**Hand-over after visit: linear servo mechanism for ultra-light RC aircraft**

The customer is a consumer brand selling ready-to-fly indoor and park aircraft, made for it under contract. It needs a very small linear servo mechanism that pushes and pulls control-surface wires. The drive electronics sit on its own receiver board. That board is still being laid out, so its outline, holes and printed conductors can suit us.

**Needs**
- Volume: 200,000 a year.
- Travel: at least 8 mm.
- Force: 0.8 N push or pull while moving. It must survive 3 N at the wire when a surface jams.
- Speed: full travel within 0.25 s against 0.8 N, at 3.7 V.
- It holds its position without drawing current.
- The controller must be able to read the output's true position.
- Supply: one lithium cell, 3.2 to 4.2 V. The board's motor driver allows 1 A.
- Size: within 25 x 12 x 8 mm, leads apart. Mass: under 1.2 g.
- Pushrods: steel wire of 0.4, 0.5 and 0.6 mm.
- Mounting: flat on the board, with thread-forming screws of 0.8 to 0.9 mm.
- Environment: 0 to 50 °C, from dry rooms to damp grass.
- Life: 100,000 strokes. After that, or after a crash, the user swaps the whole mechanism.

**Price**

They will pay about 1.30 US dollars per mechanism, packed. A separate part for every function won't fit in that.

**Our side**

We mould and assemble small precision parts. We can't wind motors. The line has no room for curing glue, and handwork should stay near one minute a unit.

# The design

## What the numbers ask for

I choose a stroke of 9.1 mm, which leaves about 0.5 mm each way for trim beyond the 8 mm asked. In 0.25 s that means 36 mm/s against 0.8 N.

The hard case is a jammed surface: 3 N at the wire, in either direction. The wire can't pull on the screw's axis, because it has to pass outside the body. The link holes end up 2.15 mm from the axis, so a jam also tips the slider with 3 × 2.15 = 6.5 N·mm.

## One gear stage and a fine screw

A bought coreless motor, 4 mm across, gives 0.2 mN·m at stall and 78,000 rpm unloaded. These are the ways to turn that into a slow, strong push:

| Option | Result | Verdict |
|---|---|---|
| Motor in line with an M0.8 x 0.2 screw | Stalls at 0.2/0.23 = 0.87 N, so about 21 mm/s at 0.8 N. Motor and channel alone are 25 mm long | Too slow, too long |
| Rack on an 8-tooth pinion | Moves 4.5 mm a turn, so it needs about 100:1 in several stages, and can be pushed back | Too many parts, doesn't hold |
| Screw beside the motor, two stages of 4.5:1 | 13 mm/s unloaded | Too slow |
| Screw beside the motor, one stage of 4.5:1 | 78,000/60/4.5 × 0.2 = 58 mm/s unloaded | Chosen |

The 0.23 mN·m per newton assumes a greased friction coefficient of about 0.135. The thread takes about 0.085, the thrust face 0.08, and the side loads on nut and journals 0.065. With a gear efficiency of 0.86 the motor gives 0.2 × 4.5 × 0.86 = 0.77 mN·m at the screw, or a little over 3 N. Counting on 3 N, the loaded speed is 58 × (1 − 0.8/3) = 43 mm/s, a stroke in 0.21 s.

The thread's lead angle is atan(0.2/(π × 0.67)) = 5.4°. It holds by itself if friction in the thread stays above about 0.08, and the thrust face adds to that.

## Gears at 4.0 mm centres

The wheel has 36 teeth and the pinion 8, at module 0.18. An unshifted 8-tooth pinion would be badly undercut, so it gets a profile shift of +0.5 and the wheel −0.5. At 4.0 mm centres the backlash is 0.05 mm. At stall the tooth force is 0.2/0.72 = 0.28 N, and the root stress about 0.28/(0.8 × 0.18 × 0.3) = 6 MPa, which plastic carries.

At these centres the can nests slightly into the outside of the channel's wall, which saves width. The wheel is 6.84 mm across and stands 0.92 mm past the mounting face, so the board must end behind it.

## Keeping the screw in tension

The wheel's hub bears on the outside of the front wall, and a retainer on the outside of the rear wall. Whichever way the slider is loaded, the screw is pulled and can't buckle.

If one section carried the whole 6.5 N·mm, the stress at the 0.555 mm thread root would be 6.45/0.01675 = 385 MPa. That calls for hardened steel.

Ball bearings would break the price, so the journals run in plain holes with 0.05 mm of play. The nylon frame outgrows the screw by about 0.08 mm in damp air and 0.04 mm over 30 K. I set 0.2 mm of end play, which leaves 0.08 mm in warm, damp air. Left in wet grass until it is soaked, PA6 takes up some 6% more water and grows about 1.5%, or 0.25 mm, and the screw would bind. Before release the frame must change to a nylon that takes up less water, such as PA12.

## One slider for nut, guide and link

A brass nut would add a part, a joint and mass. Instead the acetal slider is tapped over its 4.3 mm length, twice the offset of the link holes. Each end of the nut then takes only about 6.5/4.3 = 1.5 N of side load in a jam. The channel's walls and slot stop it turning.

The channel's length follows: 9.1 stroke, 4.3 slider, 1.8 spare and two 0.7 walls make 16.6 mm. The tab meets the slot's end about 0.8 mm beyond each end of the stroke.

## Reading position with the customer's board

A separate potentiometer needs its own track, housing and wires. The board is already there, 1.2 mm above the slider's foot. A gold-plated wiper with seven fingers can bridge a carbon and a silver track printed on it. The crests stand 0.36 mm proud before mounting. I estimate 0.12 N of contact force in all, still to be tested. The end walls sit 0.25 mm back from the board to clear the tracks.

The wiper reads the slider itself, so the controller sees backlash and end play.

## Holding the motor without glue

The motor slides in from the rear, pinion first, through two sprung hoops. Three crush ribs grip the can by 0.1 mm. The front saddle pilots its nose, and a 0.15 mm lip catches the can's rear rim. A bonded motor would need curing time.

## Materials and processes

At 200,000 a year, moulds and dies pay for themselves. Running pairs are of unlike materials.

| Piece | Material | Process | What it asks of the shape |
|---|---|---|---|
| Frame | PA6, conditioned; to change before release | Injection moulding | 0.5° draft; side cores for bearings and motor seat |
| Slider | Acetal | Injection moulding, tapping, heat staking | Stud within reach of a straight punch |
| Wiper | Phosphor bronze, gold plated | Stamping and forming | One 0.05 mm strip |
| Lead screw | 23MnB4 steel, hardened, blackened | Reduced from wire, thread and knurls rolled | Behind the wheel's seat, no diameter above the thread |
| Wheel | Acetal | Injection moulding | Teeth and bore in one steel |
| Pinion | PA6, clear | Injection moulding | Teeth and bore in one steel |
| Retainer | Black acetal | Injection moulding | Gate away from the thrust face |
| Motor | – | Bought, flat on shaft to order | – |

The motor comes with two 0.5 mm leads with bare tinned ends, to solder to the board. The wiper needs no wire.

## Assembly and replacement

1. Stake the wiper to the slider and drop both into the channel, tab first.
2. Press the wheel on the screw. Pass the screw through the front wall, wind it through the slider and out at the rear.
3. Press the retainer up to a forked shim, which sets the end play.
4. Press the pinion on the motor shaft, and push the motor in until its shoulder meets the saddle.

Thread, journals, thrust faces, guide and teeth get PTFE grease; the wiper stays dry. To replace the unit, the user undoes four screws and two solder joints and unhooks the pushrod. Soldering is too much to ask of someone who buys a ready-to-fly aircraft, so the swap by the user is missed. Before release a small plug must replace the bare ends of the leads, with a socket on the customer's board; its type, price and mass have to be worked out.

## Check against the brief

| Target | Verdict |
|---|---|
| 8 mm travel | Met: 9.1 mm |
| 0.8 N moving | Met by calculation: stall is about 3 N |
| Survive 3 N | To be tested, above all at the press fits and the tapped thread; the screw bends at 385 MPa at most |
| 0.25 s at 3.7 V | Met by calculation: 0.21 s |
| Hold without current | To be tested under vibration |
| Position reading | Provided; contact noise to be tested |
| 3.2 to 4.2 V, 1 A | Met in a stall: 4.2/5.3 = 0.79 A. A reversal at full speed can briefly draw twice that, so the controller must brake first |
| 25 x 12 x 8 mm | Met: 22.3 x 10.9 x 6.8 mm |
| 1.2 g | Met by estimate without the plug: 0.9 g, of which the motor is 0.55 g |
| Wires 0.4, 0.5, 0.6 mm | Met: holes of 0.5, 0.6 and 0.7 mm |
| Screws 0.8 to 0.9 mm | Met: four 0.7 mm pilots |
| 0 to 50 °C, damp | End play met in damp air, missed in a soaked frame until its nylon changes; grease, wear and rust to be tested |
| 100,000 strokes | To be tested |
| Swap by the user | Missed: the leads have to be soldered until there is a plug |
| No glue, one minute | No glue; time to be tested |
| 1.30 dollars | Not costed: prices of motor, pieces and labour have to be added up before release. The tapped slider, plain bearings, snap-in motor and tracks on the board serve it |

Weak spots that stay open:
- The control surface can float by the 0.2 mm end play, which grows as the frame dries and cools, plus thread clearance.
- The front thrust face carries 0.8/0.89 = 0.9 MPa at up to 1 m/s, so its life depends on grease and short moves: dry acetal bears only about 0.1 MPa·m/s. If the grease doesn't last the 16 km that 100,000 strokes can add up to, the wheel needs a PTFE-filled acetal, and the moves must still be short, as that bears only some 0.3 MPa·m/s dry.
- A nearly empty cell at 3.2 V stretches the loaded stroke to about 0.26 s.
- A fresh cell can stall at nearly 4 N, which bends the screw at up to about 500 MPa, so screw and press fits should be tested there too. A jam then puts 4.2 × 0.79 = 3.3 W of heat into the tiny motor, enough to burn fingers or foam. So the customer's controller must cut the current once the wiper shows the slider standing still for 0.1 s short of its target, and wait 5 s before it drives that way again. Each try then puts in 0.33 J, which warms the 0.1 g copper coil by about 9 K, and a lasting jam averages 0.07 W. Both times have to be tested before release, and the customer has yet to agree to them.
- There is no limit switch. The controller must stop the slider short of the ends.
- The gears are open to grit, so the customer has to be asked to cover them in the aircraft.
- Force and speed rest on the motor's stated torque and speed, which samples must confirm.

The model doesn't have the plug on the motor's leads yet, and its frame is still of PA6.

design.py (build123d, millimetres) builds the pieces and their assembly, and ends with product, the parts list, where each made piece names the folder of its shop programs. Its other words: bodies: what moves as one, the first standing still; joins: how the copies of a body hold; joints: a tree, each at 0 in the pose drawn; flexible: thin and springy; couples: gears, screws, belts and cables; cables: drawn only; order: each copy with the way it comes from, and how far; show: about six seconds of the product at work; stands: false if it is held, hung or bolted down; mounted: what a wall, door or bench holds; set: formed after fitting; part_of: the larger machine; carries: the load of its use; yearly: how many are made in a year; spec: the ratings, loads, sizes and flows of such a product; drives: what moves each axis; tools: tool points with their payload; tolerances: datums, sizes and fits that matter, by piece.

FILE: design.py
"""Long-throw linear servo mechanism, mounting face up: x runs along the screw away from the gears, y toward the motor."""
import math

from build123d import *


# Layout; depths are measured from the mounting face
AXIS_Z = 3.5
AXIS_DEPTH = 2.5
FACE_Z = AXIS_Z + AXIS_DEPTH
CENTRES = 4.0  # from the screw to the motor
STROKE = 9.1
SLIDER_X = 10.1
# The nylon frame is conditioned to room air before assembly; from there it outgrows the screw by 0.08 in damp air and 0.04 in 30 K.
END_PLAY = 0.2  # in all, set by the retainer; the wiper reads the slider itself, so the controller takes it up
DRAFT = 0.5
LEAD_IN = 0.08
RIBS = 3  # in each ribbed press fit
ROOT_R = 0.1

# Frame: channel
CHANNEL_L, CHANNEL_W, CHANNEL_H, CHANNEL_R = 16.6, 4.3, 3.9, 0.7
END_WALL = 0.7
GUIDE_W, GUIDE_DEPTH, GUIDE_R = 2.9, 2.1, 0.2
TROUGH_W, TROUGH_DEPTH = 2.0, 3.3
SLOT_L, SLOT_W, SLOT_R = 15.0, 1.1, 0.3
RELIEF_H = 0.25  # the end walls stand clear of the host's tracks
BEARING_PLAY, BEARING_LEAD = 0.05, 0.03  # on the diameter of each journal, and the broken edge of each bore
SPOT_D, SPOT_DEPTH = 1.6, 0.05  # thrust faces without draft, sunk to hold their grease

# Frame: motor cradle, hoops and ears
CRADLE_X0, CRADLE_X1, CRADLE_Y, CRADLE_H = 0.2, 9.0, 6.6, 1.6
BAR_W = 1.3
WINDOW_Y0, WINDOW_Y1 = 2.1, 5.95
SADDLE_X, SADDLE_Y = 0.25, 6.3
SADDLE_PLAY = 0.02  # round the motor's nose, which it pilots
SEAT_D, SEAT_GRIP, SEAT_RIB = 4.02, 3.9, 0.3  # three crush ribs in the sprung hoops and bars grip the can by 0.1
SEAT_MOUTH = 4.08  # the motor's way in along the channel's wall
CATCH_W, CATCH_H, CATCH_PLAY = 2.2, 0.15, 0.05  # a lip under the rear bar; the hoops spring the can up in front of it
CATCH_LAND = 0.05
HOOP_W, HOOP_PITCH, HOOP_D = 1.3, 3.5, 5.0
CROWN_W, CROWN_H, CROWN_R, CROWN_BLEND = 2.1, 2.9, 0.45, 0.25
NOTCH_W, NOTCH_H, NOTCH_R = 1.0, 2.35, 0.15
EAR_R, EAR_BLEND = 0.85, 0.3
EAR_HOLE = 0.7  # pilot for the host's thread-forming screws of 0.8 to 0.9 mm
EAR_Y, EAR_H = -2.6, 1.8  # the two ears beside the channel
EARS = [(EAR_R, EAR_Y), (CHANNEL_L - EAR_R, EAR_Y), (CRADLE_X0 + EAR_R, CRADLE_Y), (CRADLE_X1 - EAR_R, CRADLE_Y)]
HOOP_XS = [(CRADLE_X0 + CRADLE_X1 + side * HOOP_PITCH) / 2 for side in (-1, 1)]

# Gears: one spur stage of 4.5 to 1, with profile shift for the small pinion
MODULE, PRESSURE_ANGLE = 0.18, 20
TOOTH_R = 0.05
PINION_TEETH, PINION_SHIFT, PINION_D, PINION_L = 8, 0.5, 1.94, 1.7
WHEEL_TEETH, WHEEL_SHIFT, WHEEL_D, WHEEL_W = 36, -0.5, 6.84, 0.8
# Long teeth on the wheel: the mesh runs free from centres of 3.96 and keeps a contact ratio of 1 up to 4.10; bearings and saddle let it open to 4.05.
PINION_ROOT, WHEEL_ROOT = 1.02, 5.9
WHEEL_THINNING = 0.02  # with it the backlash is 0.05
PINION_BORE, PINION_GRIP, PINION_RIB = 0.58, 0.5, 0.14  # a light press that centres it; three crush ribs grip the shaft by 0.1
WHEEL_BORE = 0.75  # 0.05 tight on the screw's knurled seat
HUB_D, HUB_L, HUB_R = 2.1, 0.4, 0.2
THRUST_D, THRUST_L = 1.4, 0.4  # acetal on the frame's nylon, greased; the retainer's nose is as wide
WHEEL_X = SPOT_DEPTH - END_PLAY / 2 - (THRUST_L + HUB_L + WHEEL_W)
PINION_X = -2.0

# Lead screw, M0.8 x 0.2 right hand, and its retainer
SCREW_D, PITCH, SCREW_L, SCREW_CHAMFER = 0.8, 0.2, 21.9, 0.1
TAIL_D, TAIL_R = 0.55, 0.2  # the plain tail is the rear journal, and passes through the slider's thread
THREAD_FROM = 2.5  # behind the front journal
THREAD_TO, TAIL_FROM = 17.0, 17.15  # the step stays clear of the rear wall even in a short, dry and cold frame
WHEEL_KNURL = (0.1, 1.55)
RETAINER_KNURL = (18.45, 19.4)  # a fine diamond knurl, 0.58 across at most
RETAINER_D, RETAINER_L = 1.9, 1.1
RETAINER_NOSE = 0.15  # plain, so that no flute touches the wall
RETAINER_BORE = 0.5  # 0.05 tight on the tail, whose knurl bites deeper
SCREW_LIMITS, HUB_LIMITS = [-0.045, 0], [-0.055, 0.005]  # the screw's two seats, and the bores of wheel and retainer: tight on the knurls at every size
RETAINER_X = CHANNEL_L - SPOT_DEPTH + END_PLAY / 2
FLUTES, FLUTE_D, FLUTE_DEPTH = 6, 0.45, 0.12
BEARINGS = [(0, 1, SCREW_D + BEARING_PLAY), (CHANNEL_L, -1, TAIL_D + BEARING_PLAY)]  # the wall's outer face, the way in, the bore

# Slider; heights are measured from the screw's axis
SLIDER_L, SLIDER_R = 4.3, 0.2
NUT_MOUTH = SCREW_D + 2 * LEAD_IN
RUN_PLAY, UNDER_PLAY = 0.08, 0.15  # at each side, and over the channel's ledge and floor: the slider rides on the screw
FOOT_W, FOOT_TOP, FOOT_R = GUIDE_W - 2 * RUN_PLAY, 1.3, 0.4
FOOT_UNDER = AXIS_DEPTH - GUIDE_DEPTH + UNDER_PLAY
BODY_W, BODY_UNDER = TROUGH_W - 2 * RUN_PLAY, AXIS_DEPTH - TROUGH_DEPTH + UNDER_PLAY
TAB_W, TAB_END, TAB_R = SLOT_W - 2 * RUN_PLAY, -2.9, 0.8
LINK_HOLES, LINK_PITCH, LINK_Z = (0.5, 0.6, 0.7), 1.1, -2.15  # for wire pushrods
STUD_X, STUD_D = -1.8, 0.4  # ahead of the finger tips, where a straight hot punch of 0.9 reaches it
STAKE_D, STAKE_H, STAKE_R = 0.7, 0.25, 0.15
POST_X, POST_D, POST_R = -0.25, 0.7, 0.3  # squares the wiper, and backs its crest when the tab is pushed toward the board
POST_DEPTH = 0.25  # under the mounting face: the slider lifts 0.16 before the post takes the load, and the tips still clear the foot

# Wiper: a foot, a fold, and seven fingers whose crests stand 0.36 proud, to press on the host's two tracks
STRIP = 0.05
FINGERS, FINGER_PITCH, SLIT = 7, 0.38, 0.1
WIPER_W = FINGERS * FINGER_PITCH - SLIT
WIPER_X, WIPER_FOOT = -SLIDER_L / 2, 3.95
TONGUE_L, TONGUE_W, TONGUE_R = 0.4, 1.1, 0.15
FOLD_ANGLE, FOLD_R = 150, 0.2
RISE_L, ROOT_L = 2.1, 0.2
CREST_ANGLE, CREST_R, TIP_L = 50, 0.3, 1.2
HOLE_PLAY = 0.1  # round stud and post
WIPER_HOLES = [(x - WIPER_X, d + HOLE_PLAY) for x, d in ((STUD_X, STUD_D), (POST_X, POST_D))]

# Bought coreless motor; lengths are measured from the can's shoulder
MOTOR_X = 1.1
CAN_D, CAN_L, CAN_R = 4.0, 7.5, 0.15
CAN_WALL, YOKE_WALL = 0.2, 0.35  # at nose and rim, and round the magnet, whose flux it carries
NOSE_D, NOSE_L, TIP_D, NOSE_END = 2.6, 0.6, 1.9, 0.95
CRIMPS, CRIMP_W, CRIMP_L, CRIMP_ANGLE = 3, 0.6, 0.4, -35
SHAFT_D, SHAFT_FROM = 0.6, -3.15
SHAFT_TO, SHAFT_FLAT = 7.0, 0.22  # the flat is measured from the axis
BUSH_D, BUSH_OUT = 1.2, 0.1
BUSH_L, BUSH_BORE = 0.9, 0.61
TUBE_D, TUBE_BORE, TUBE_END = 1.5, 0.9, 5.0
MAGNET_D, MAGNET_FROM, MAGNET_TO = 2.5, 0.5, 4.9
COIL_D, COIL_BORE, COIL_FROM, COIL_TO = 3.2, 2.6, 0.6, 5.7
WASHER_T, ROTOR_PLAY = 0.1, 0.03
DISC_T, SLEEVE_D = 0.55, 0.9
COMMUTATOR_D, COMMUTATOR_L = 1.1, 0.9
SEGMENTS, SEGMENT_GAP = 3, 0.08
RISER_L, RISER_W, RISER_T = 1.0, 0.2, 0.1
CAP_FROM, CAP_BORE, CAP_FLOOR = 5.9, 2.9, 6.8
TERMINAL_D, TERMINAL_Y, TERMINAL_FROM = 0.3, 0.8, 6.0
BRUSH_T, BRUSH_W, BRUSH_L = 0.05, 0.4, 1.0
MOTOR_RPM = 78000

# Leads, and the ends of their bare tinned tips
LEAD_D, CORE_D = 0.5, 0.25
RED_LEAD = [(10.9, 5.3, 3.5), (12.5, 5.5, 3.4), (15.1, 6.0, 3.3), (17.5, 6.3, 3.3), (20.1, 6.2, 3.4), (23.7, 5.4, 3.7)]
RED_TIP = (24.3, 5.3, 3.8)
BLUE_LEAD = [(12.0, 3.3, 3.0), (15.0, 4.1, 2.3), (19.9, 5.4, 1.3), (24.1, 5.9, 0.6), (26.0, 6.3, 0.5), (27.4, 7.1, 0.5)]
BLUE_TIP = (28.6, 7.7, 0.5)

LOW = (Align.CENTER, Align.CENTER, Align.MIN)


def across(x):
    """A plane square to the screw at x; its sketch coordinates are y and z."""
    return Plane.YZ.offset(x)


def corners(sketch, places):
    """The sketch's corners at these places."""
    return [v for v in sketch.vertices() if any(math.dist((v.X, v.Y), place) < 1e-4 for place in places)]


def lead_in(bore, at, into, size=LEAD_IN):
    """The cone that breaks the mouth of a bore."""
    return Solid.make_cone(bore / 2 + size, bore / 2, size, Plane(at, z_dir=into))


def eared_sketch(x0, x1, wall_y, ear_y):
    """The rim from the screw out to a wall, with an ear blended into each end."""
    with BuildSketch() as rim:
        with Locations(((x0 + x1) / 2, wall_y / 2)):
            Rectangle(x1 - x0, abs(wall_y))
        for x in (x0 + EAR_R, x1 - EAR_R):
            with Locations((x, ear_y)):
                Circle(EAR_R)
            with Locations((x, ear_y / 2)):
                Rectangle(2 * EAR_R, abs(ear_y))
        fillet(corners(rim, [(x0 + 2 * EAR_R, wall_y), (x1 - 2 * EAR_R, wall_y)]), EAR_BLEND)
    return rim.sketch


def ribbed_bore(bore, grip, rib, angle):
    """A bore with round crush ribs that stand in to the grip's diameter."""
    with BuildSketch() as ribbed:
        Circle(bore / 2)
        with PolarLocations((grip + rib) / 2, RIBS, angle):
            Circle(rib / 2, mode=Mode.SUBTRACT)
    return ribbed.sketch


def seat_sketch():
    """The motor's seat, with the notch that lets the hoops' crowns spring."""
    bore = ribbed_bore(SEAT_D, SEAT_GRIP, SEAT_RIB, 90)
    with BuildSketch() as seat:
        with Locations((CENTRES, -AXIS_DEPTH)):
            add(bore)
            RectangleRounded(NOTCH_W, NOTCH_H, NOTCH_R, align=(Align.CENTER, Align.MAX))
    return seat.sketch


def make_channel_room():
    """The channel's inside: a guide for the slider's foot, a trough for its nut, the slot, and the reliefs in the end walls."""
    length = CHANNEL_L - 2 * END_WALL
    with BuildPart() as room:
        for width, depth in ((GUIDE_W, GUIDE_DEPTH), (TROUGH_W, TROUGH_DEPTH)):
            with BuildSketch():
                with Locations((CHANNEL_L / 2, 0)):
                    RectangleRounded(length, width, GUIDE_R)
            extrude(amount=-depth, taper=DRAFT)
            fillet(room.edges().group_by(Axis.Z)[0], ROOT_R)
        with BuildSketch(Plane.XY.offset(-TROUGH_DEPTH)):
            with Locations((CHANNEL_L / 2, 0)):
                RectangleRounded(SLOT_L, SLOT_W, SLOT_R)
        extrude(amount=TROUGH_DEPTH - CHANNEL_H, taper=DRAFT)
        with BuildSketch():
            with Locations((CHANNEL_L / 2, 0)):
                Rectangle(CHANNEL_L + END_WALL, GUIDE_W)
        extrude(amount=-RELIEF_H, taper=DRAFT)
    return room.part


def make_window():
    """The opening between the cradle's two cross bars."""
    with BuildPart() as window:
        with BuildSketch():
            with Locations((CRADLE_X0 + BAR_W, WINDOW_Y0)):
                RectangleRounded(CRADLE_X1 - CRADLE_X0 - 2 * BAR_W, WINDOW_Y1 - WINDOW_Y0, GUIDE_R, align=Align.MIN)
        extrude(amount=-AXIS_DEPTH, taper=DRAFT)
    return window.part


def make_motor_room():
    """The motor's seat, and its way in along the channel's wall, which widens to the rear."""
    seat = seat_sketch()
    with BuildPart() as room:
        with BuildSketch(across(MOTOR_X)):
            add(seat)
        extrude(amount=CHANNEL_L - MOTOR_X)
        add(Solid.make_cone(SEAT_GRIP / 2 - LEAD_IN / 2, SEAT_MOUTH / 2, 3 * LEAD_IN, Plane((CRADLE_X1 - 3 * LEAD_IN, CENTRES, -AXIS_DEPTH), z_dir=(1, 0, 0))))
        with BuildSketch(across(CRADLE_X1)):
            with Locations((CENTRES, -AXIS_DEPTH)):
                Circle(SEAT_MOUTH / 2)
        extrude(amount=CHANNEL_L - CRADLE_X1, taper=-DRAFT)
    return room.part


def make_catch():
    """The lip behind the can: square toward the motor, with a ramp to the rear."""
    x, low = MOTOR_X + CAN_L + CATCH_PLAY, -AXIS_DEPTH - CATCH_H
    end = CRADLE_X1 - LEAD_IN / 2
    with BuildPart() as catch:
        with BuildSketch(across(x)):
            with Locations((CENTRES, -AXIS_DEPTH)):
                Rectangle(CATCH_W, AXIS_DEPTH, align=(Align.CENTER, Align.MIN))
            with Locations((CENTRES, low)):
                Circle(CAN_D / 2, mode=Mode.SUBTRACT)
        extrude(amount=end - x)
        ramp = Plane((x + CATCH_LAND, CENTRES, low), z_dir=(1, 0, 0))
        add(Solid.make_cone(CAN_D / 2, SEAT_MOUTH / 2 + CATCH_H, end - x - CATCH_LAND, ramp), mode=Mode.SUBTRACT)
    return catch.part


def make_bearing_room(x, way, bore):
    """A plain bearing through an end wall, with its sunk thrust face."""
    outside = Plane((x, 0, -AXIS_DEPTH), z_dir=(way, 0, 0))
    with BuildPart() as room:
        with Locations(outside):
            Cylinder(SPOT_D / 2, SPOT_DEPTH, align=LOW)
            Cylinder(bore / 2, 1.5 * END_WALL, align=LOW)
        add(lead_in(bore, outside.offset(SPOT_DEPTH).origin, outside.z_dir, BEARING_LEAD))
    return room.part


def make_frame():
    """Origin on the mounting face, over the screw, at the gear end."""
    cradle, ears = eared_sketch(CRADLE_X0, CRADLE_X1, CRADLE_Y, CRADLE_Y), eared_sketch(0, CHANNEL_L, -CHANNEL_W / 2, EAR_Y)
    rooms = [make_channel_room(), make_window(), make_motor_room()]
    catch, bearings = make_catch(), [make_bearing_room(*bearing) for bearing in BEARINGS]
    with BuildPart() as frame:
        # Channel
        with BuildSketch():
            with Locations((CHANNEL_L / 2, 0)):
                Rectangle(CHANNEL_L, CHANNEL_W)
        extrude(amount=-CHANNEL_H, taper=DRAFT)
        fillet([edge for edge in frame.edges() if edge.center().Z < 0], CHANNEL_R)

        # Cradle and ears
        extrude(cradle, amount=-CRADLE_H, taper=DRAFT)
        extrude(ears, amount=-EAR_H, taper=DRAFT)

        # Front saddle: it pilots the motor's nose and stops the can's shoulder
        with BuildSketch(across(SADDLE_X)):
            with Locations((GUIDE_W / 2, -AXIS_DEPTH)):
                Rectangle(SADDLE_Y - GUIDE_W / 2, AXIS_DEPTH - CRADLE_H / 2, align=Align.MIN)
        extrude(amount=MOTOR_X - SADDLE_X)

        # Two hoops with raised crowns
        with BuildSketch(*[across(x) for x in HOOP_XS]) as hoop:
            with Locations((CENTRES, -AXIS_DEPTH)):
                Circle(HOOP_D / 2)
                RectangleRounded(CROWN_W, CROWN_H, CROWN_R, align=(Align.CENTER, Align.MAX))
                Rectangle(HOOP_D, HOOP_D, align=(Align.CENTER, Align.MIN), mode=Mode.SUBTRACT)
                Rectangle(HOOP_D, AXIS_DEPTH - CRADLE_H / 2, align=(Align.CENTER, Align.MIN))
            shoulder = -AXIS_DEPTH - math.sqrt(HOOP_D**2 - CROWN_W**2) / 2
            fillet(corners(hoop, [(CENTRES + side * CROWN_W / 2, shoulder) for side in (-1, 1)]), CROWN_BLEND)
        extrude(amount=HOOP_W / 2, both=True)

        # Rooms for slider and motor
        add(rooms, mode=Mode.SUBTRACT)
        with BuildSketch(across(0)):
            with Locations((CENTRES, -AXIS_DEPTH)):
                Circle((NOSE_D + SADDLE_PLAY) / 2)
        extrude(amount=MOTOR_X, mode=Mode.SUBTRACT)
        add(lead_in(NOSE_D + SADDLE_PLAY, (MOTOR_X, CENTRES, -AXIS_DEPTH), (-1, 0, 0)), mode=Mode.SUBTRACT)
        add(catch)

        # Plain bearings in both end walls, and the mounting holes
        add(bearings, mode=Mode.SUBTRACT)
        with Locations(*EARS):
            CounterSinkHole(EAR_HOLE / 2, EAR_HOLE / 2 + LEAD_IN, EAR_H, 90)
    return frame.part


def gear_sketch(teeth, shift, tip_d, root_d, thinning=0):
    """Involute teeth, the first one on +x."""
    pressure = math.radians(PRESSURE_ANGLE)
    pitch_r = MODULE * teeth / 2
    base_r, root_r, tip_r = pitch_r * math.cos(pressure), root_d / 2, tip_d / 2
    thickness = MODULE * (math.pi / 2 + 2 * shift * math.tan(pressure)) - thinning

    def flank(r, side, turn):
        roll = math.acos(min(base_r / r, 1))
        angle = turn + side * (thickness / (2 * pitch_r) + math.tan(pressure) - pressure - math.tan(roll) + roll)
        return r * math.cos(angle), r * math.sin(angle)

    radii = [base_r + (tip_r - base_r) * (k / 4) ** 1.5 for k in range(5)]
    step = 2 * math.pi / teeth
    with BuildSketch() as gear:
        with BuildLine():
            for turn in (k * step for k in range(teeth)):
                for side in (-1, 1):
                    Line(flank(root_r, side, turn), flank(base_r, side, turn))
                    Spline([flank(r, side, turn) for r in radii])
                RadiusArc(flank(tip_r, -1, turn), flank(tip_r, 1, turn), -tip_r)
                RadiusArc(flank(root_r, 1, turn), flank(root_r, -1, turn + step), -root_r)
        make_face()
        fillet([v for v in gear.vertices() if math.hypot(v.X, v.Y) < root_r + 1e-4], TOOTH_R)
    return gear.sketch


def make_wheel():
    """Along z from its outer face; the stepped hub bears on the channel's front wall."""
    teeth, length = gear_sketch(WHEEL_TEETH, WHEEL_SHIFT, WHEEL_D, WHEEL_ROOT, WHEEL_THINNING), WHEEL_W + HUB_L + THRUST_L
    with BuildPart() as wheel:
        extrude(teeth, amount=WHEEL_W)
        Cylinder(HUB_D / 2, WHEEL_W + HUB_L, align=LOW)
        Cylinder(THRUST_D / 2, length, align=LOW)
        roots = [(HUB_D / 2, WHEEL_W), (THRUST_D / 2, WHEEL_W + HUB_L)]
        fillet([e for e in wheel.edges().filter_by(GeomType.CIRCLE) if any(math.dist((e.radius, e.arc_center.Z), root) < 1e-4 for root in roots)], HUB_R)
        Hole(WHEEL_BORE / 2)
        add(lead_in(WHEEL_BORE, (0, 0, length), (0, 0, -1)), mode=Mode.SUBTRACT)
    return wheel.part


def make_pinion():
    """Along z from its outer face; the bore's flat takes the motor's torque, and its ribs keep it on the shaft."""
    teeth = gear_sketch(PINION_TEETH, PINION_SHIFT, PINION_D, PINION_ROOT)
    bore = ribbed_bore(PINION_BORE, PINION_GRIP, PINION_RIB, 180)
    with BuildPart() as pinion:
        extrude(teeth, amount=PINION_L)
        with BuildSketch():
            add(bore)
            with Locations((SHAFT_FLAT, 0)):
                Rectangle(SHAFT_D, SHAFT_D, align=(Align.MIN, Align.CENTER), mode=Mode.SUBTRACT)
        extrude(amount=PINION_L, mode=Mode.SUBTRACT)
        add(lead_in(SHAFT_D, (0, 0, PINION_L), (0, 0, -1)), mode=Mode.SUBTRACT)
    return pinion.part


def make_lead_screw():
    """Along z from the wheel's end: a knurled seat, the front journal, the rolled thread, and the tail with the rear journal and the retainer's knurl."""
    r, tail_r = SCREW_D / 2, TAIL_D / 2
    with BuildPart() as screw:
        with BuildSketch(Plane.XZ) as half:
            Polygon((0, 0), (r, 0), (r, THREAD_TO), (tail_r, TAIL_FROM), (tail_r, SCREW_L), (0, SCREW_L), align=None)
            chamfer(corners(half, [(r, 0)]), SCREW_CHAMFER)
            fillet(corners(half, [(tail_r, SCREW_L)]), TAIL_R)
        revolve(axis=Axis.Z)
    return screw.part


def make_retainer():
    """A fluted collar, along z from the plain nose that bears on the channel's rear wall."""
    with BuildPart() as retainer:
        with BuildSketch(Plane.XY.offset(RETAINER_NOSE)):
            Circle(RETAINER_D / 2)
            with PolarLocations(RETAINER_D / 2 + FLUTE_D / 2 - FLUTE_DEPTH, FLUTES):
                Circle(FLUTE_D / 2, mode=Mode.SUBTRACT)
        extrude(amount=RETAINER_L - RETAINER_NOSE)
        Cylinder(THRUST_D / 2, RETAINER_NOSE, align=LOW)
        Hole(RETAINER_BORE / 2)
        add(lead_in(RETAINER_BORE, (0, 0, 0), (0, 0, 1)), mode=Mode.SUBTRACT)
    return retainer.part


def make_stake_head():
    """The head that the hot punch makes of the slider's stud."""
    with BuildPart() as head:
        Cylinder(STAKE_D / 2, STAKE_H, align=LOW)
        fillet(head.edges().sort_by(Axis.Z)[-1], STAKE_R)
    return head.part


def make_slider(staked=True, bore=SCREW_D):
    """Origin on the screw's axis at mid-length. As moulded, the stud is straight and the nut has its pilot bore."""
    head = make_stake_head()
    with BuildPart() as slider:
        # Tab
        with BuildSketch(Plane.XZ) as tab:
            Rectangle(SLIDER_L, -TAB_END, align=(Align.CENTER, Align.MAX))
            fillet(tab.vertices().group_by(Axis.Y)[0], TAB_R)
        extrude(amount=TAB_W / 2, both=True)
        fillet([edge for face in slider.faces().filter_by(Axis.Y) for edge in face.edges() if edge.center().Z < BODY_UNDER], SLIDER_R)

        # Nut and foot
        with BuildSketch(Plane.YZ) as body:
            with Locations((0, FOOT_TOP)):
                Rectangle(BODY_W, FOOT_TOP - BODY_UNDER, align=(Align.CENTER, Align.MAX))
                Rectangle(FOOT_W, FOOT_TOP - FOOT_UNDER, align=(Align.CENTER, Align.MAX))
            fillet(corners(body, [(side * w / 2, z) for side in (-1, 1) for w, z in ((BODY_W, BODY_UNDER), (FOOT_W, FOOT_UNDER))]), SLIDER_R)
        extrude(amount=SLIDER_L / 2, both=True)
        with BuildSketch():
            RectangleRounded(SLIDER_L, FOOT_W, FOOT_R)
        extrude(amount=-TAB_END, both=True, mode=Mode.INTERSECT)

        # Thread M0.8 x 0.2 and link holes
        with BuildSketch(Plane.YZ):
            Circle(bore / 2)
        extrude(amount=SLIDER_L / 2, both=True, mode=Mode.SUBTRACT)
        for side in (-1, 1):
            add(Solid.make_cone(NUT_MOUTH / 2, 0, NUT_MOUTH / 2, Plane((side * SLIDER_L / 2, 0, 0), z_dir=(-side, 0, 0))), mode=Mode.SUBTRACT)
        with BuildSketch(Plane.XZ):
            for k, d in enumerate(LINK_HOLES):
                with Locations(((k - 1) * LINK_PITCH, LINK_Z)):
                    Circle(d / 2)
        extrude(amount=TAB_W / 2, both=True, mode=Mode.SUBTRACT)

        # Domed post and stud for the wiper
        with Locations((POST_X, 0, FOOT_TOP)):
            Cylinder(POST_D / 2, AXIS_DEPTH - POST_DEPTH - FOOT_TOP, align=LOW)
        fillet(slider.edges().sort_by(Axis.Z)[-1], POST_R)
        with Locations((STUD_X, 0, FOOT_TOP)):
            Cylinder(STUD_D / 2, STRIP + (STAKE_H if staked else head.volume / (math.pi * STUD_D**2 / 4) + LEAD_IN / 3), align=LOW)
        if staked:
            with Locations((STUD_X, 0, FOOT_TOP + STRIP)):
                add(head)
        else:
            chamfer(slider.edges(Select.LAST).sort_by(Axis.Z)[-1], LEAD_IN)
    return slider.part


def make_wiper():
    """Origin under the front edge of the foot; drawn free, as it stands before a board presses it down."""
    with BuildLine():
        foot = Line((0, STRIP / 2), (WIPER_FOOT, STRIP / 2))
        fold = JernArc(foot @ 1, foot % 1, FOLD_R + STRIP / 2, FOLD_ANGLE)
        rise = PolarLine(fold @ 1, RISE_L, FOLD_ANGLE)
        crest = JernArc(rise @ 1, rise % 1, CREST_R + STRIP / 2, CREST_ANGLE)
        tip = PolarLine(crest @ 1, TIP_L, FOLD_ANGLE + CREST_ANGLE)
    with BuildPart() as wiper:
        # The leaf, slit into fingers
        with BuildSketch(Plane.XZ):
            trace([rise, crest, tip], STRIP)
        extrude(amount=WIPER_W / 2, both=True)
        root, way = Plane.XZ.from_local_coords(rise @ (ROOT_L / RISE_L)), Plane.XZ.from_local_coords(rise % 0)
        with BuildSketch(Plane(root, x_dir=way, z_dir=way.cross(Vector(0, 1, 0)))):
            with GridLocations(0, FINGER_PITCH, 1, FINGERS - 1):
                SlotOverall(RISE_L + TIP_L + CREST_R, SLIT, align=(Align.MIN, Align.CENTER))
        extrude(amount=TIP_L, both=True, mode=Mode.SUBTRACT)

        # Foot and fold
        with BuildSketch(Plane.XZ):
            trace([foot, fold], STRIP)
        extrude(amount=WIPER_W / 2, both=True)

        # Tongue, and the holes for the slider's stud and post
        with BuildSketch():
            Rectangle(TONGUE_L, WIPER_W, align=(Align.MIN, Align.CENTER))
            RectangleRounded(2 * TONGUE_L, TONGUE_W, TONGUE_R, align=(Align.MIN, Align.CENTER), mode=Mode.SUBTRACT)
            for x, d in WIPER_HOLES:
                with Locations((x, 0)):
                    Circle(d / 2)
        extrude(amount=STRIP, mode=Mode.SUBTRACT)
    return wiper.part


def make_sleeves(*steps):
    """A round part of the motor along x, from steps of (from, to, outside diameter, bore)."""
    with BuildPart() as part:
        with BuildSketch():
            for x0, x1, d, bore in steps:
                with Locations((x0, bore / 2)):
                    Rectangle(x1 - x0, (d - bore) / 2, align=Align.MIN)
        revolve(axis=Axis.X)
    return part.part


def crimp_sketch():
    """Three lugs of the can's rim, staked into notches of the cap."""
    with BuildSketch() as lugs:
        with PolarLocations(CAN_D / 2, CRIMPS, CRIMP_ANGLE):
            Rectangle(4 * CAN_WALL, CRIMP_W)
    return lugs.sketch


def make_motor_can():
    """The drawn steel can with its stepped nose, and a step inside that seats the cap; all parts of the motor but the bush have their origin at its shoulder."""
    lugs, yoke = crimp_sketch(), make_sleeves((CAN_WALL, CAP_FROM, CAN_D, CAN_D - 2 * YOKE_WALL))
    with BuildPart() as can:
        with BuildSketch() as wall:
            outside = [(-NOSE_END, TIP_D / 2), (-NOSE_L, TIP_D / 2), (-NOSE_L, NOSE_D / 2), (0, NOSE_D / 2), (0, CAN_D / 2), (CAN_L, CAN_D / 2)]
            inside = [(x + CAN_WALL * (0 < k < 5), r - CAN_WALL) for k, (x, r) in enumerate(outside)]
            Polygon(*inside, *reversed(outside), align=None)
            fillet(corners(wall, outside[::2]), CAN_R)
        revolve(axis=Axis.X)
        add(yoke)
        with BuildSketch(across(CAN_L)):
            add(lugs)
        extrude(amount=-CRIMP_L, mode=Mode.SUBTRACT)
        with BuildSketch(across(CAN_L - CRIMP_L)):
            add(lugs)
            Circle(CAN_D / 2, mode=Mode.INTERSECT)
        extrude(amount=-CAN_WALL)
    return can.part


def make_motor_tube():
    """The bearing tube, pressed into the nose; it carries the magnet and both bushes."""
    front, rear = BUSH_L - NOSE_END - BUSH_OUT, TUBE_END - BUSH_L
    return make_sleeves((-NOSE_END, front, TUBE_D, BUSH_D), (front, rear, TUBE_D, TUBE_BORE), (rear, TUBE_END, TUBE_D, BUSH_D))


def make_motor_bush():
    return make_sleeves((0, BUSH_L, BUSH_D, BUSH_BORE))


def make_motor_magnet():
    return make_sleeves((MAGNET_FROM, MAGNET_TO, MAGNET_D, TUBE_D))


def make_motor_cap():
    """The rear cap: a room for the brushes, a thrust seat for the shaft, and two terminals through its floor."""
    lugs, d = crimp_sketch(), CAN_D - 2 * CAN_WALL
    cup = make_sleeves((CAP_FROM, CAP_FLOOR, d, CAP_BORE), (CAP_FLOOR, SHAFT_TO + ROTOR_PLAY, d, SLEEVE_D), (SHAFT_TO + ROTOR_PLAY, CAN_L, d, 0))
    with BuildPart() as cap:
        add(cup)
        with BuildSketch(across(CAN_L)):
            add(lugs)
        extrude(amount=-CRIMP_L - CAN_WALL, mode=Mode.SUBTRACT)
        with BuildSketch(across(CAN_L)):
            with PolarLocations(TERMINAL_Y, 2):
                Circle(TERMINAL_D / 2)
        extrude(amount=CAP_FLOOR - CAN_L, mode=Mode.SUBTRACT)
    return cap.part


def make_motor_brush():
    """A terminal with the leaf that lies on the commutator."""
    lean = math.degrees(math.asin((COMMUTATOR_D + BRUSH_T) / 2 / TERMINAL_Y))
    with BuildPart() as brush:
        with BuildSketch(across(TERMINAL_FROM)):
            with Locations((TERMINAL_Y, 0)):
                Circle(TERMINAL_D / 2)
        extrude(amount=CAN_L - TERMINAL_FROM)
        with BuildSketch(across(TERMINAL_FROM)):
            with Locations(Location((TERMINAL_Y, 0), -lean)):
                Rectangle(BRUSH_L, BRUSH_T, align=(Align.MAX, Align.CENTER))
        extrude(amount=BRUSH_W)
    return brush.part


def make_motor_shaft():
    with BuildPart() as shaft:
        with BuildSketch(across(SHAFT_FROM)):
            Circle(SHAFT_D / 2)
        extrude(amount=SHAFT_TO - SHAFT_FROM)
        fillet(shaft.edges().filter_by(GeomType.CIRCLE), CAN_R)
        with Locations((PINION_X + PINION_L - LEAD_IN - MOTOR_X, 0, -SHAFT_FLAT)):
            Box(2 * PINION_L, SHAFT_D, SHAFT_D, align=(Align.MAX, Align.CENTER, Align.MAX), mode=Mode.SUBTRACT)
    return shaft.part


def make_motor_coil():
    """The self-supporting cup winding."""
    return make_sleeves((COIL_FROM, COIL_TO, COIL_D, COIL_BORE))


def make_motor_hub():
    """The disc that joins coil and shaft, and the sleeve under the commutator."""
    return make_sleeves((COIL_TO - DISC_T, COIL_TO, COIL_BORE, SHAFT_D), (COIL_TO, COIL_TO + COMMUTATOR_L, SLEEVE_D, SHAFT_D))


def make_motor_commutator():
    """Three segments, insulated from each other on the hub's sleeve; the riser of each is soldered to a tap of the coil."""
    ring = make_sleeves((COIL_TO, COIL_TO + COMMUTATOR_L, COMMUTATOR_D, SLEEVE_D))
    with BuildPart() as commutator:
        add(ring)
        with BuildSketch(across(COIL_TO)):
            with PolarLocations(COMMUTATOR_D / 2, SEGMENTS):
                Rectangle(COMMUTATOR_D / 2, SEGMENT_GAP)
        extrude(amount=COMMUTATOR_L, mode=Mode.SUBTRACT)
        with BuildSketch(across(COIL_TO)):
            with PolarLocations(SLEEVE_D / 2, SEGMENTS, 180 / SEGMENTS):
                Rectangle(RISER_L, RISER_W, align=(Align.MIN, Align.CENTER))
        extrude(amount=RISER_T)
    return commutator.part


def make_motor_washer():
    x = COIL_TO - DISC_T
    return make_sleeves((x - WASHER_T, x, BUSH_D, SHAFT_D))


if __name__ == "__main__":
    along_x = Rot(0, 90, 0)
    motor = Location((MOTOR_X, CENTRES, AXIS_Z))
    mesh = Rot(180 / PINION_TEETH, 0, 0)
    bush, brush = make_motor_bush(), make_motor_brush()
    assembly = Compound(children=[
        Location((0, 0, FACE_Z)) * make_frame(),  # Frame-1
        Location((SLIDER_X, 0, AXIS_Z)) * make_slider(),  # Slider-1
        Location((SLIDER_X + WIPER_X, 0, AXIS_Z + FOOT_TOP)) * make_wiper(),  # Wiper-1
        Location((WHEEL_X, 0, AXIS_Z)) * along_x * make_lead_screw(),  # Lead screw-1
        Location((WHEEL_X, 0, AXIS_Z)) * along_x * make_wheel(),  # Wheel-1
        Location((RETAINER_X, 0, AXIS_Z)) * along_x * make_retainer(),  # Retainer-1
        Location((PINION_X, CENTRES, AXIS_Z)) * mesh * along_x * make_pinion(),  # Pinion-1
        motor * make_motor_can(),  # Motor can-1
        motor * make_motor_tube(),  # Motor tube-1
        *[motor * Pos(x, 0, 0) * bush for x in (-NOSE_END - BUSH_OUT, TUBE_END - BUSH_L)],  # Motor bush
        motor * make_motor_magnet(),  # Motor magnet-1
        motor * make_motor_cap(),  # Motor cap-1
        *[motor * Rot(turn, 0, 0) * brush for turn in (0, 180)],  # Motor brush
        motor * mesh * make_motor_shaft(),  # Motor shaft-1
        motor * make_motor_coil(),  # Motor coil-1
        motor * make_motor_hub(),  # Motor hub-1
        motor * make_motor_commutator(),  # Motor commutator-1
        motor * make_motor_washer(),  # Motor washer-1
    ])

# The winding is that of a catalogue 4 x 12 motor, and the flat on the shaft is made to order
MOTOR = f"coreless DC motor 4 x 8, 3.7 V, 5.3 ohm, {MOTOR_RPM} rpm, 0.6 shaft with flat, with leads"
STATOR = ["Motor can-1", "Motor tube-1", "Motor bush-1", "Motor bush-2", "Motor magnet-1", "Motor cap-1", "Motor brush-1", "Motor brush-2"]
ROTOR = ["Motor shaft-1", "Motor coil-1", "Motor hub-1", "Motor commutator-1", "Motor washer-1"]
MID_STROKE = CHANNEL_L / 2 - SLIDER_X
FRONT_END, REAR_END = MID_STROKE - STROKE / 2, MID_STROKE + STROKE / 2
FORCE, STALL_FORCE = 0.8, 3  # N, push or pull
SPEED = MOTOR_RPM / 60 * PINION_TEETH / WHEEL_TEETH * PITCH  # mm/s unloaded, a stroke in 0.16 s; 0.21 s against the rated force
LINK_POINT = [SLIDER_X, 0, AXIS_Z + LINK_Z]


def lead(side, colour, way, tip):
    """A motor lead from its terminal, and its bare tinned end."""
    start = ["frame", [MOTOR_X + CAN_L, CENTRES + side * TERMINAL_Y, AXIS_Z], [1, 0, 0]]
    points = [start[1], *way, tip]
    runs = [["frame", list(b), list((Vector(c) - Vector(a)).normalized())] for a, b, c in zip(points, points[1:], points[2:])]
    return [{"d": LEAD_D, "finish": colour, "through": [start, *runs]},
            {"d": CORE_D, "finish": "tin", "through": [runs[-1], ["frame", list(tip), list((Vector(tip) - Vector(way[-1])).normalized())]]}]


product = {
    "name": "Ultra-micro long-throw linear servo mechanism",
    "yearly": 200000,
    "pieces": {
        "Frame": {"folder": "frame", "material": "PA6", "finish": "#e4e2cc plastic"},
        "Slider": {"folder": "slider", "material": "acetal (POM)", "finish": "#f1f0e8 plastic", "set": True,
                   "threads": [{"male": False, "d": SCREW_D, "pitch": PITCH, "from": [-SLIDER_L / 2, 0, 0], "to": [SLIDER_L / 2, 0, 0]}]},
        "Wiper": {"folder": "wiper", "material": "phosphor bronze", "finish": "gold", "flexible": True},  # free until the host's board presses it
        "Lead screw": {"folder": "lead_screw", "material": "bolt steel 23MnB4", "finish": "blackened steel",
                       "threads": [{"male": True, "d": SCREW_D, "pitch": PITCH, "from": [0, 0, THREAD_FROM], "to": [0, 0, THREAD_TO]}]},
        "Wheel": {"folder": "wheel", "material": "acetal (POM)", "finish": "#eeeef2 plastic"},
        "Pinion": {"folder": "pinion", "material": "PA6", "finish": "clear"},  # a transparent nylon grade
        "Retainer": {"folder": "retainer", "material": "acetal (POM)", "finish": "black plastic"},
        "Motor can": {"bought": MOTOR, "material": "steel", "finish": "nickel", "grams": 0.235},
        "Motor tube": {"bought": MOTOR, "material": "brass", "finish": "brass", "grams": 0.053},
        "Motor bush": {"bought": MOTOR, "material": "sintered bronze", "finish": "bronze", "grams": 0.005},
        "Motor magnet": {"bought": MOTOR, "material": "neodymium", "finish": "nickel", "grams": 0.105},
        "Motor cap": {"bought": MOTOR, "material": "PBT", "finish": "white plastic", "grams": 0.015},
        "Motor brush": {"bought": MOTOR, "material": "silver alloy", "finish": "gold", "grams": 0.001},
        "Motor shaft": {"bought": MOTOR, "material": "stainless steel 420", "finish": "stainless steel", "grams": 0.023},
        "Motor coil": {"bought": MOTOR, "material": "copper", "finish": "copper", "grams": 0.099},
        "Motor hub": {"bought": MOTOR, "material": "PBT", "finish": "white plastic", "grams": 0.005},
        "Motor commutator": {"bought": MOTOR, "material": "silver alloy", "finish": "silver", "grams": 0.003},
        "Motor washer": {"bought": MOTOR, "material": "PET", "finish": "white plastic", "grams": 0.0001},
    },
    "bodies": {
        "frame": ["Frame-1", *STATOR],
        "slider": ["Slider-1", "Wiper-1"],
        "screw": ["Lead screw-1", "Wheel-1", "Retainer-1"],
        "rotor": [*ROTOR, "Pinion-1"],
    },
    "joins": [
        ["Motor can-1", "Frame-1", "press"],
        ["Motor can-1", "Frame-1", "snap"],
        ["Pinion-1", "Motor shaft-1", "press"],
        ["Wheel-1", "Lead screw-1", "press"],
        ["Retainer-1", "Lead screw-1", "press"],
        ["Wiper-1", "Slider-1", "stake"],
    ],
    "tolerances": {
        "Lead screw": {"features": [{"at": [SCREW_D / 2, 0, WHEEL_W], "size": SCREW_LIMITS}, {"at": [TAIL_D / 2, 0, RETAINER_KNURL[0]], "size": SCREW_LIMITS}]},
        "Wheel": {"features": [{"at": [WHEEL_BORE / 2, 0, WHEEL_W], "size": HUB_LIMITS}]},
        "Retainer": {"features": [{"at": [RETAINER_BORE / 2, 0, RETAINER_L / 2], "size": HUB_LIMITS}]},
    },
    "joints": [
        {"name": "stroke", "type": "slide", "on": "frame", "moves": "slider", "at": [SLIDER_X, 0, AXIS_Z], "axis": [1, 0, 0], "range": [FRONT_END, REAR_END]},
        {"name": "screw", "type": "hinge", "on": "frame", "moves": "screw", "at": [0, 0, AXIS_Z], "axis": [1, 0, 0]},
        {"name": "rotor", "type": "hinge", "on": "frame", "moves": "rotor", "at": [MOTOR_X, CENTRES, AXIS_Z], "axis": [1, 0, 0]},
    ],
    "couples": [
        {"follows": "screw", "drive": "stroke", "ratio": -360 / PITCH, "between": ["Lead screw-1", "Slider-1"]},
        {"follows": "rotor", "drive": "screw", "ratio": -WHEEL_TEETH / PINION_TEETH, "between": ["Pinion-1", "Wheel-1"]},
    ],
    "drives": [{"joint": "stroke", "by": ["Motor can-1", "Motor shaft-1"], "rated": FORCE, "peak": STALL_FORCE, "speed": round(SPEED)}],
    "tools": [{"on": "Slider-1", "at": LINK_POINT, "payload_kg": 0.08}],
    "carries": [{"on": ["Slider-1"], "newtons": FORCE, "way": [1, 0, 0]}],
    # Supply: one rail, the host's lithium cell, 3.2 to 4.2 V; the motor draws 0.05 A running free and 0.7 A stalled.
    # Motor: the host's H-bridge, through the red and the blue lead, which are soldered to the host's board.
    # Position: the wiper bridges the host's carbon and silver tracks, and needs no wire.
    # The mechanism has no brake, limit switch or stop button; the host limits the stroke and protects its cell.
    "cables": [*lead(1, "#e5231b plastic", RED_LEAD, RED_TIP), *lead(-1, "#1c3a8c plastic", BLUE_LEAD, BLUE_TIP)],
    # Thread, journals, thrust faces, guide and teeth get a film of PTFE grease as they go in; the wiper stays dry.
    "order": [
        {"put": ["Frame-1"]},
        {"group": "carriage", "steps": [{"put": ["Slider-1"]}, {"put": ["Wiper-1"], "from": [0, 0, 1], "travel": 1.5}]},
        {"put": ["@carriage"], "from": [0, 0, 1], "travel": 8},
        {"group": "spindle", "steps": [{"put": ["Lead screw-1"]}, {"put": ["Wheel-1"], "from": [-1, 0, 0], "travel": 4}]},
        {"put": ["@spindle"], "from": [-1, 0, 0], "travel": 22},  # wound through the slider
        {"put": ["Retainer-1"], "from": [1, 0, 0], "travel": 5},  # pressed up to a forked shim, which sets the end play
        {"group": "motor", "steps": [{"put": [*STATOR, *ROTOR]}, {"put": ["Pinion-1"], "from": [-1, 0, 0], "travel": 4}]},
        {"put": ["@motor"], "from": [1, 0, 0], "travel": 20},  # over the catch, until the can's shoulder meets the saddle
    ],
    "show": [
        {"move": {"stroke": REAR_END}, "seconds": 1},
        {"move": {"stroke": FRONT_END}, "seconds": 2},
        {"move": {"stroke": REAR_END}, "seconds": 2},
        {"move": {"stroke": 0}, "seconds": 1},
    ],
    "stands": False,
    "mounted": ["Frame-1"],
    "part_of": "servo or receiver board of an ultra-micro model aircraft",
    "spec": {
        "grams": 0.9,
        "volts": 3.7,
        "loads": [{"on": "Slider-1", "newtons": STALL_FORCE, "way": [1, 0, 0], "at": LINK_POINT}],
    },
}
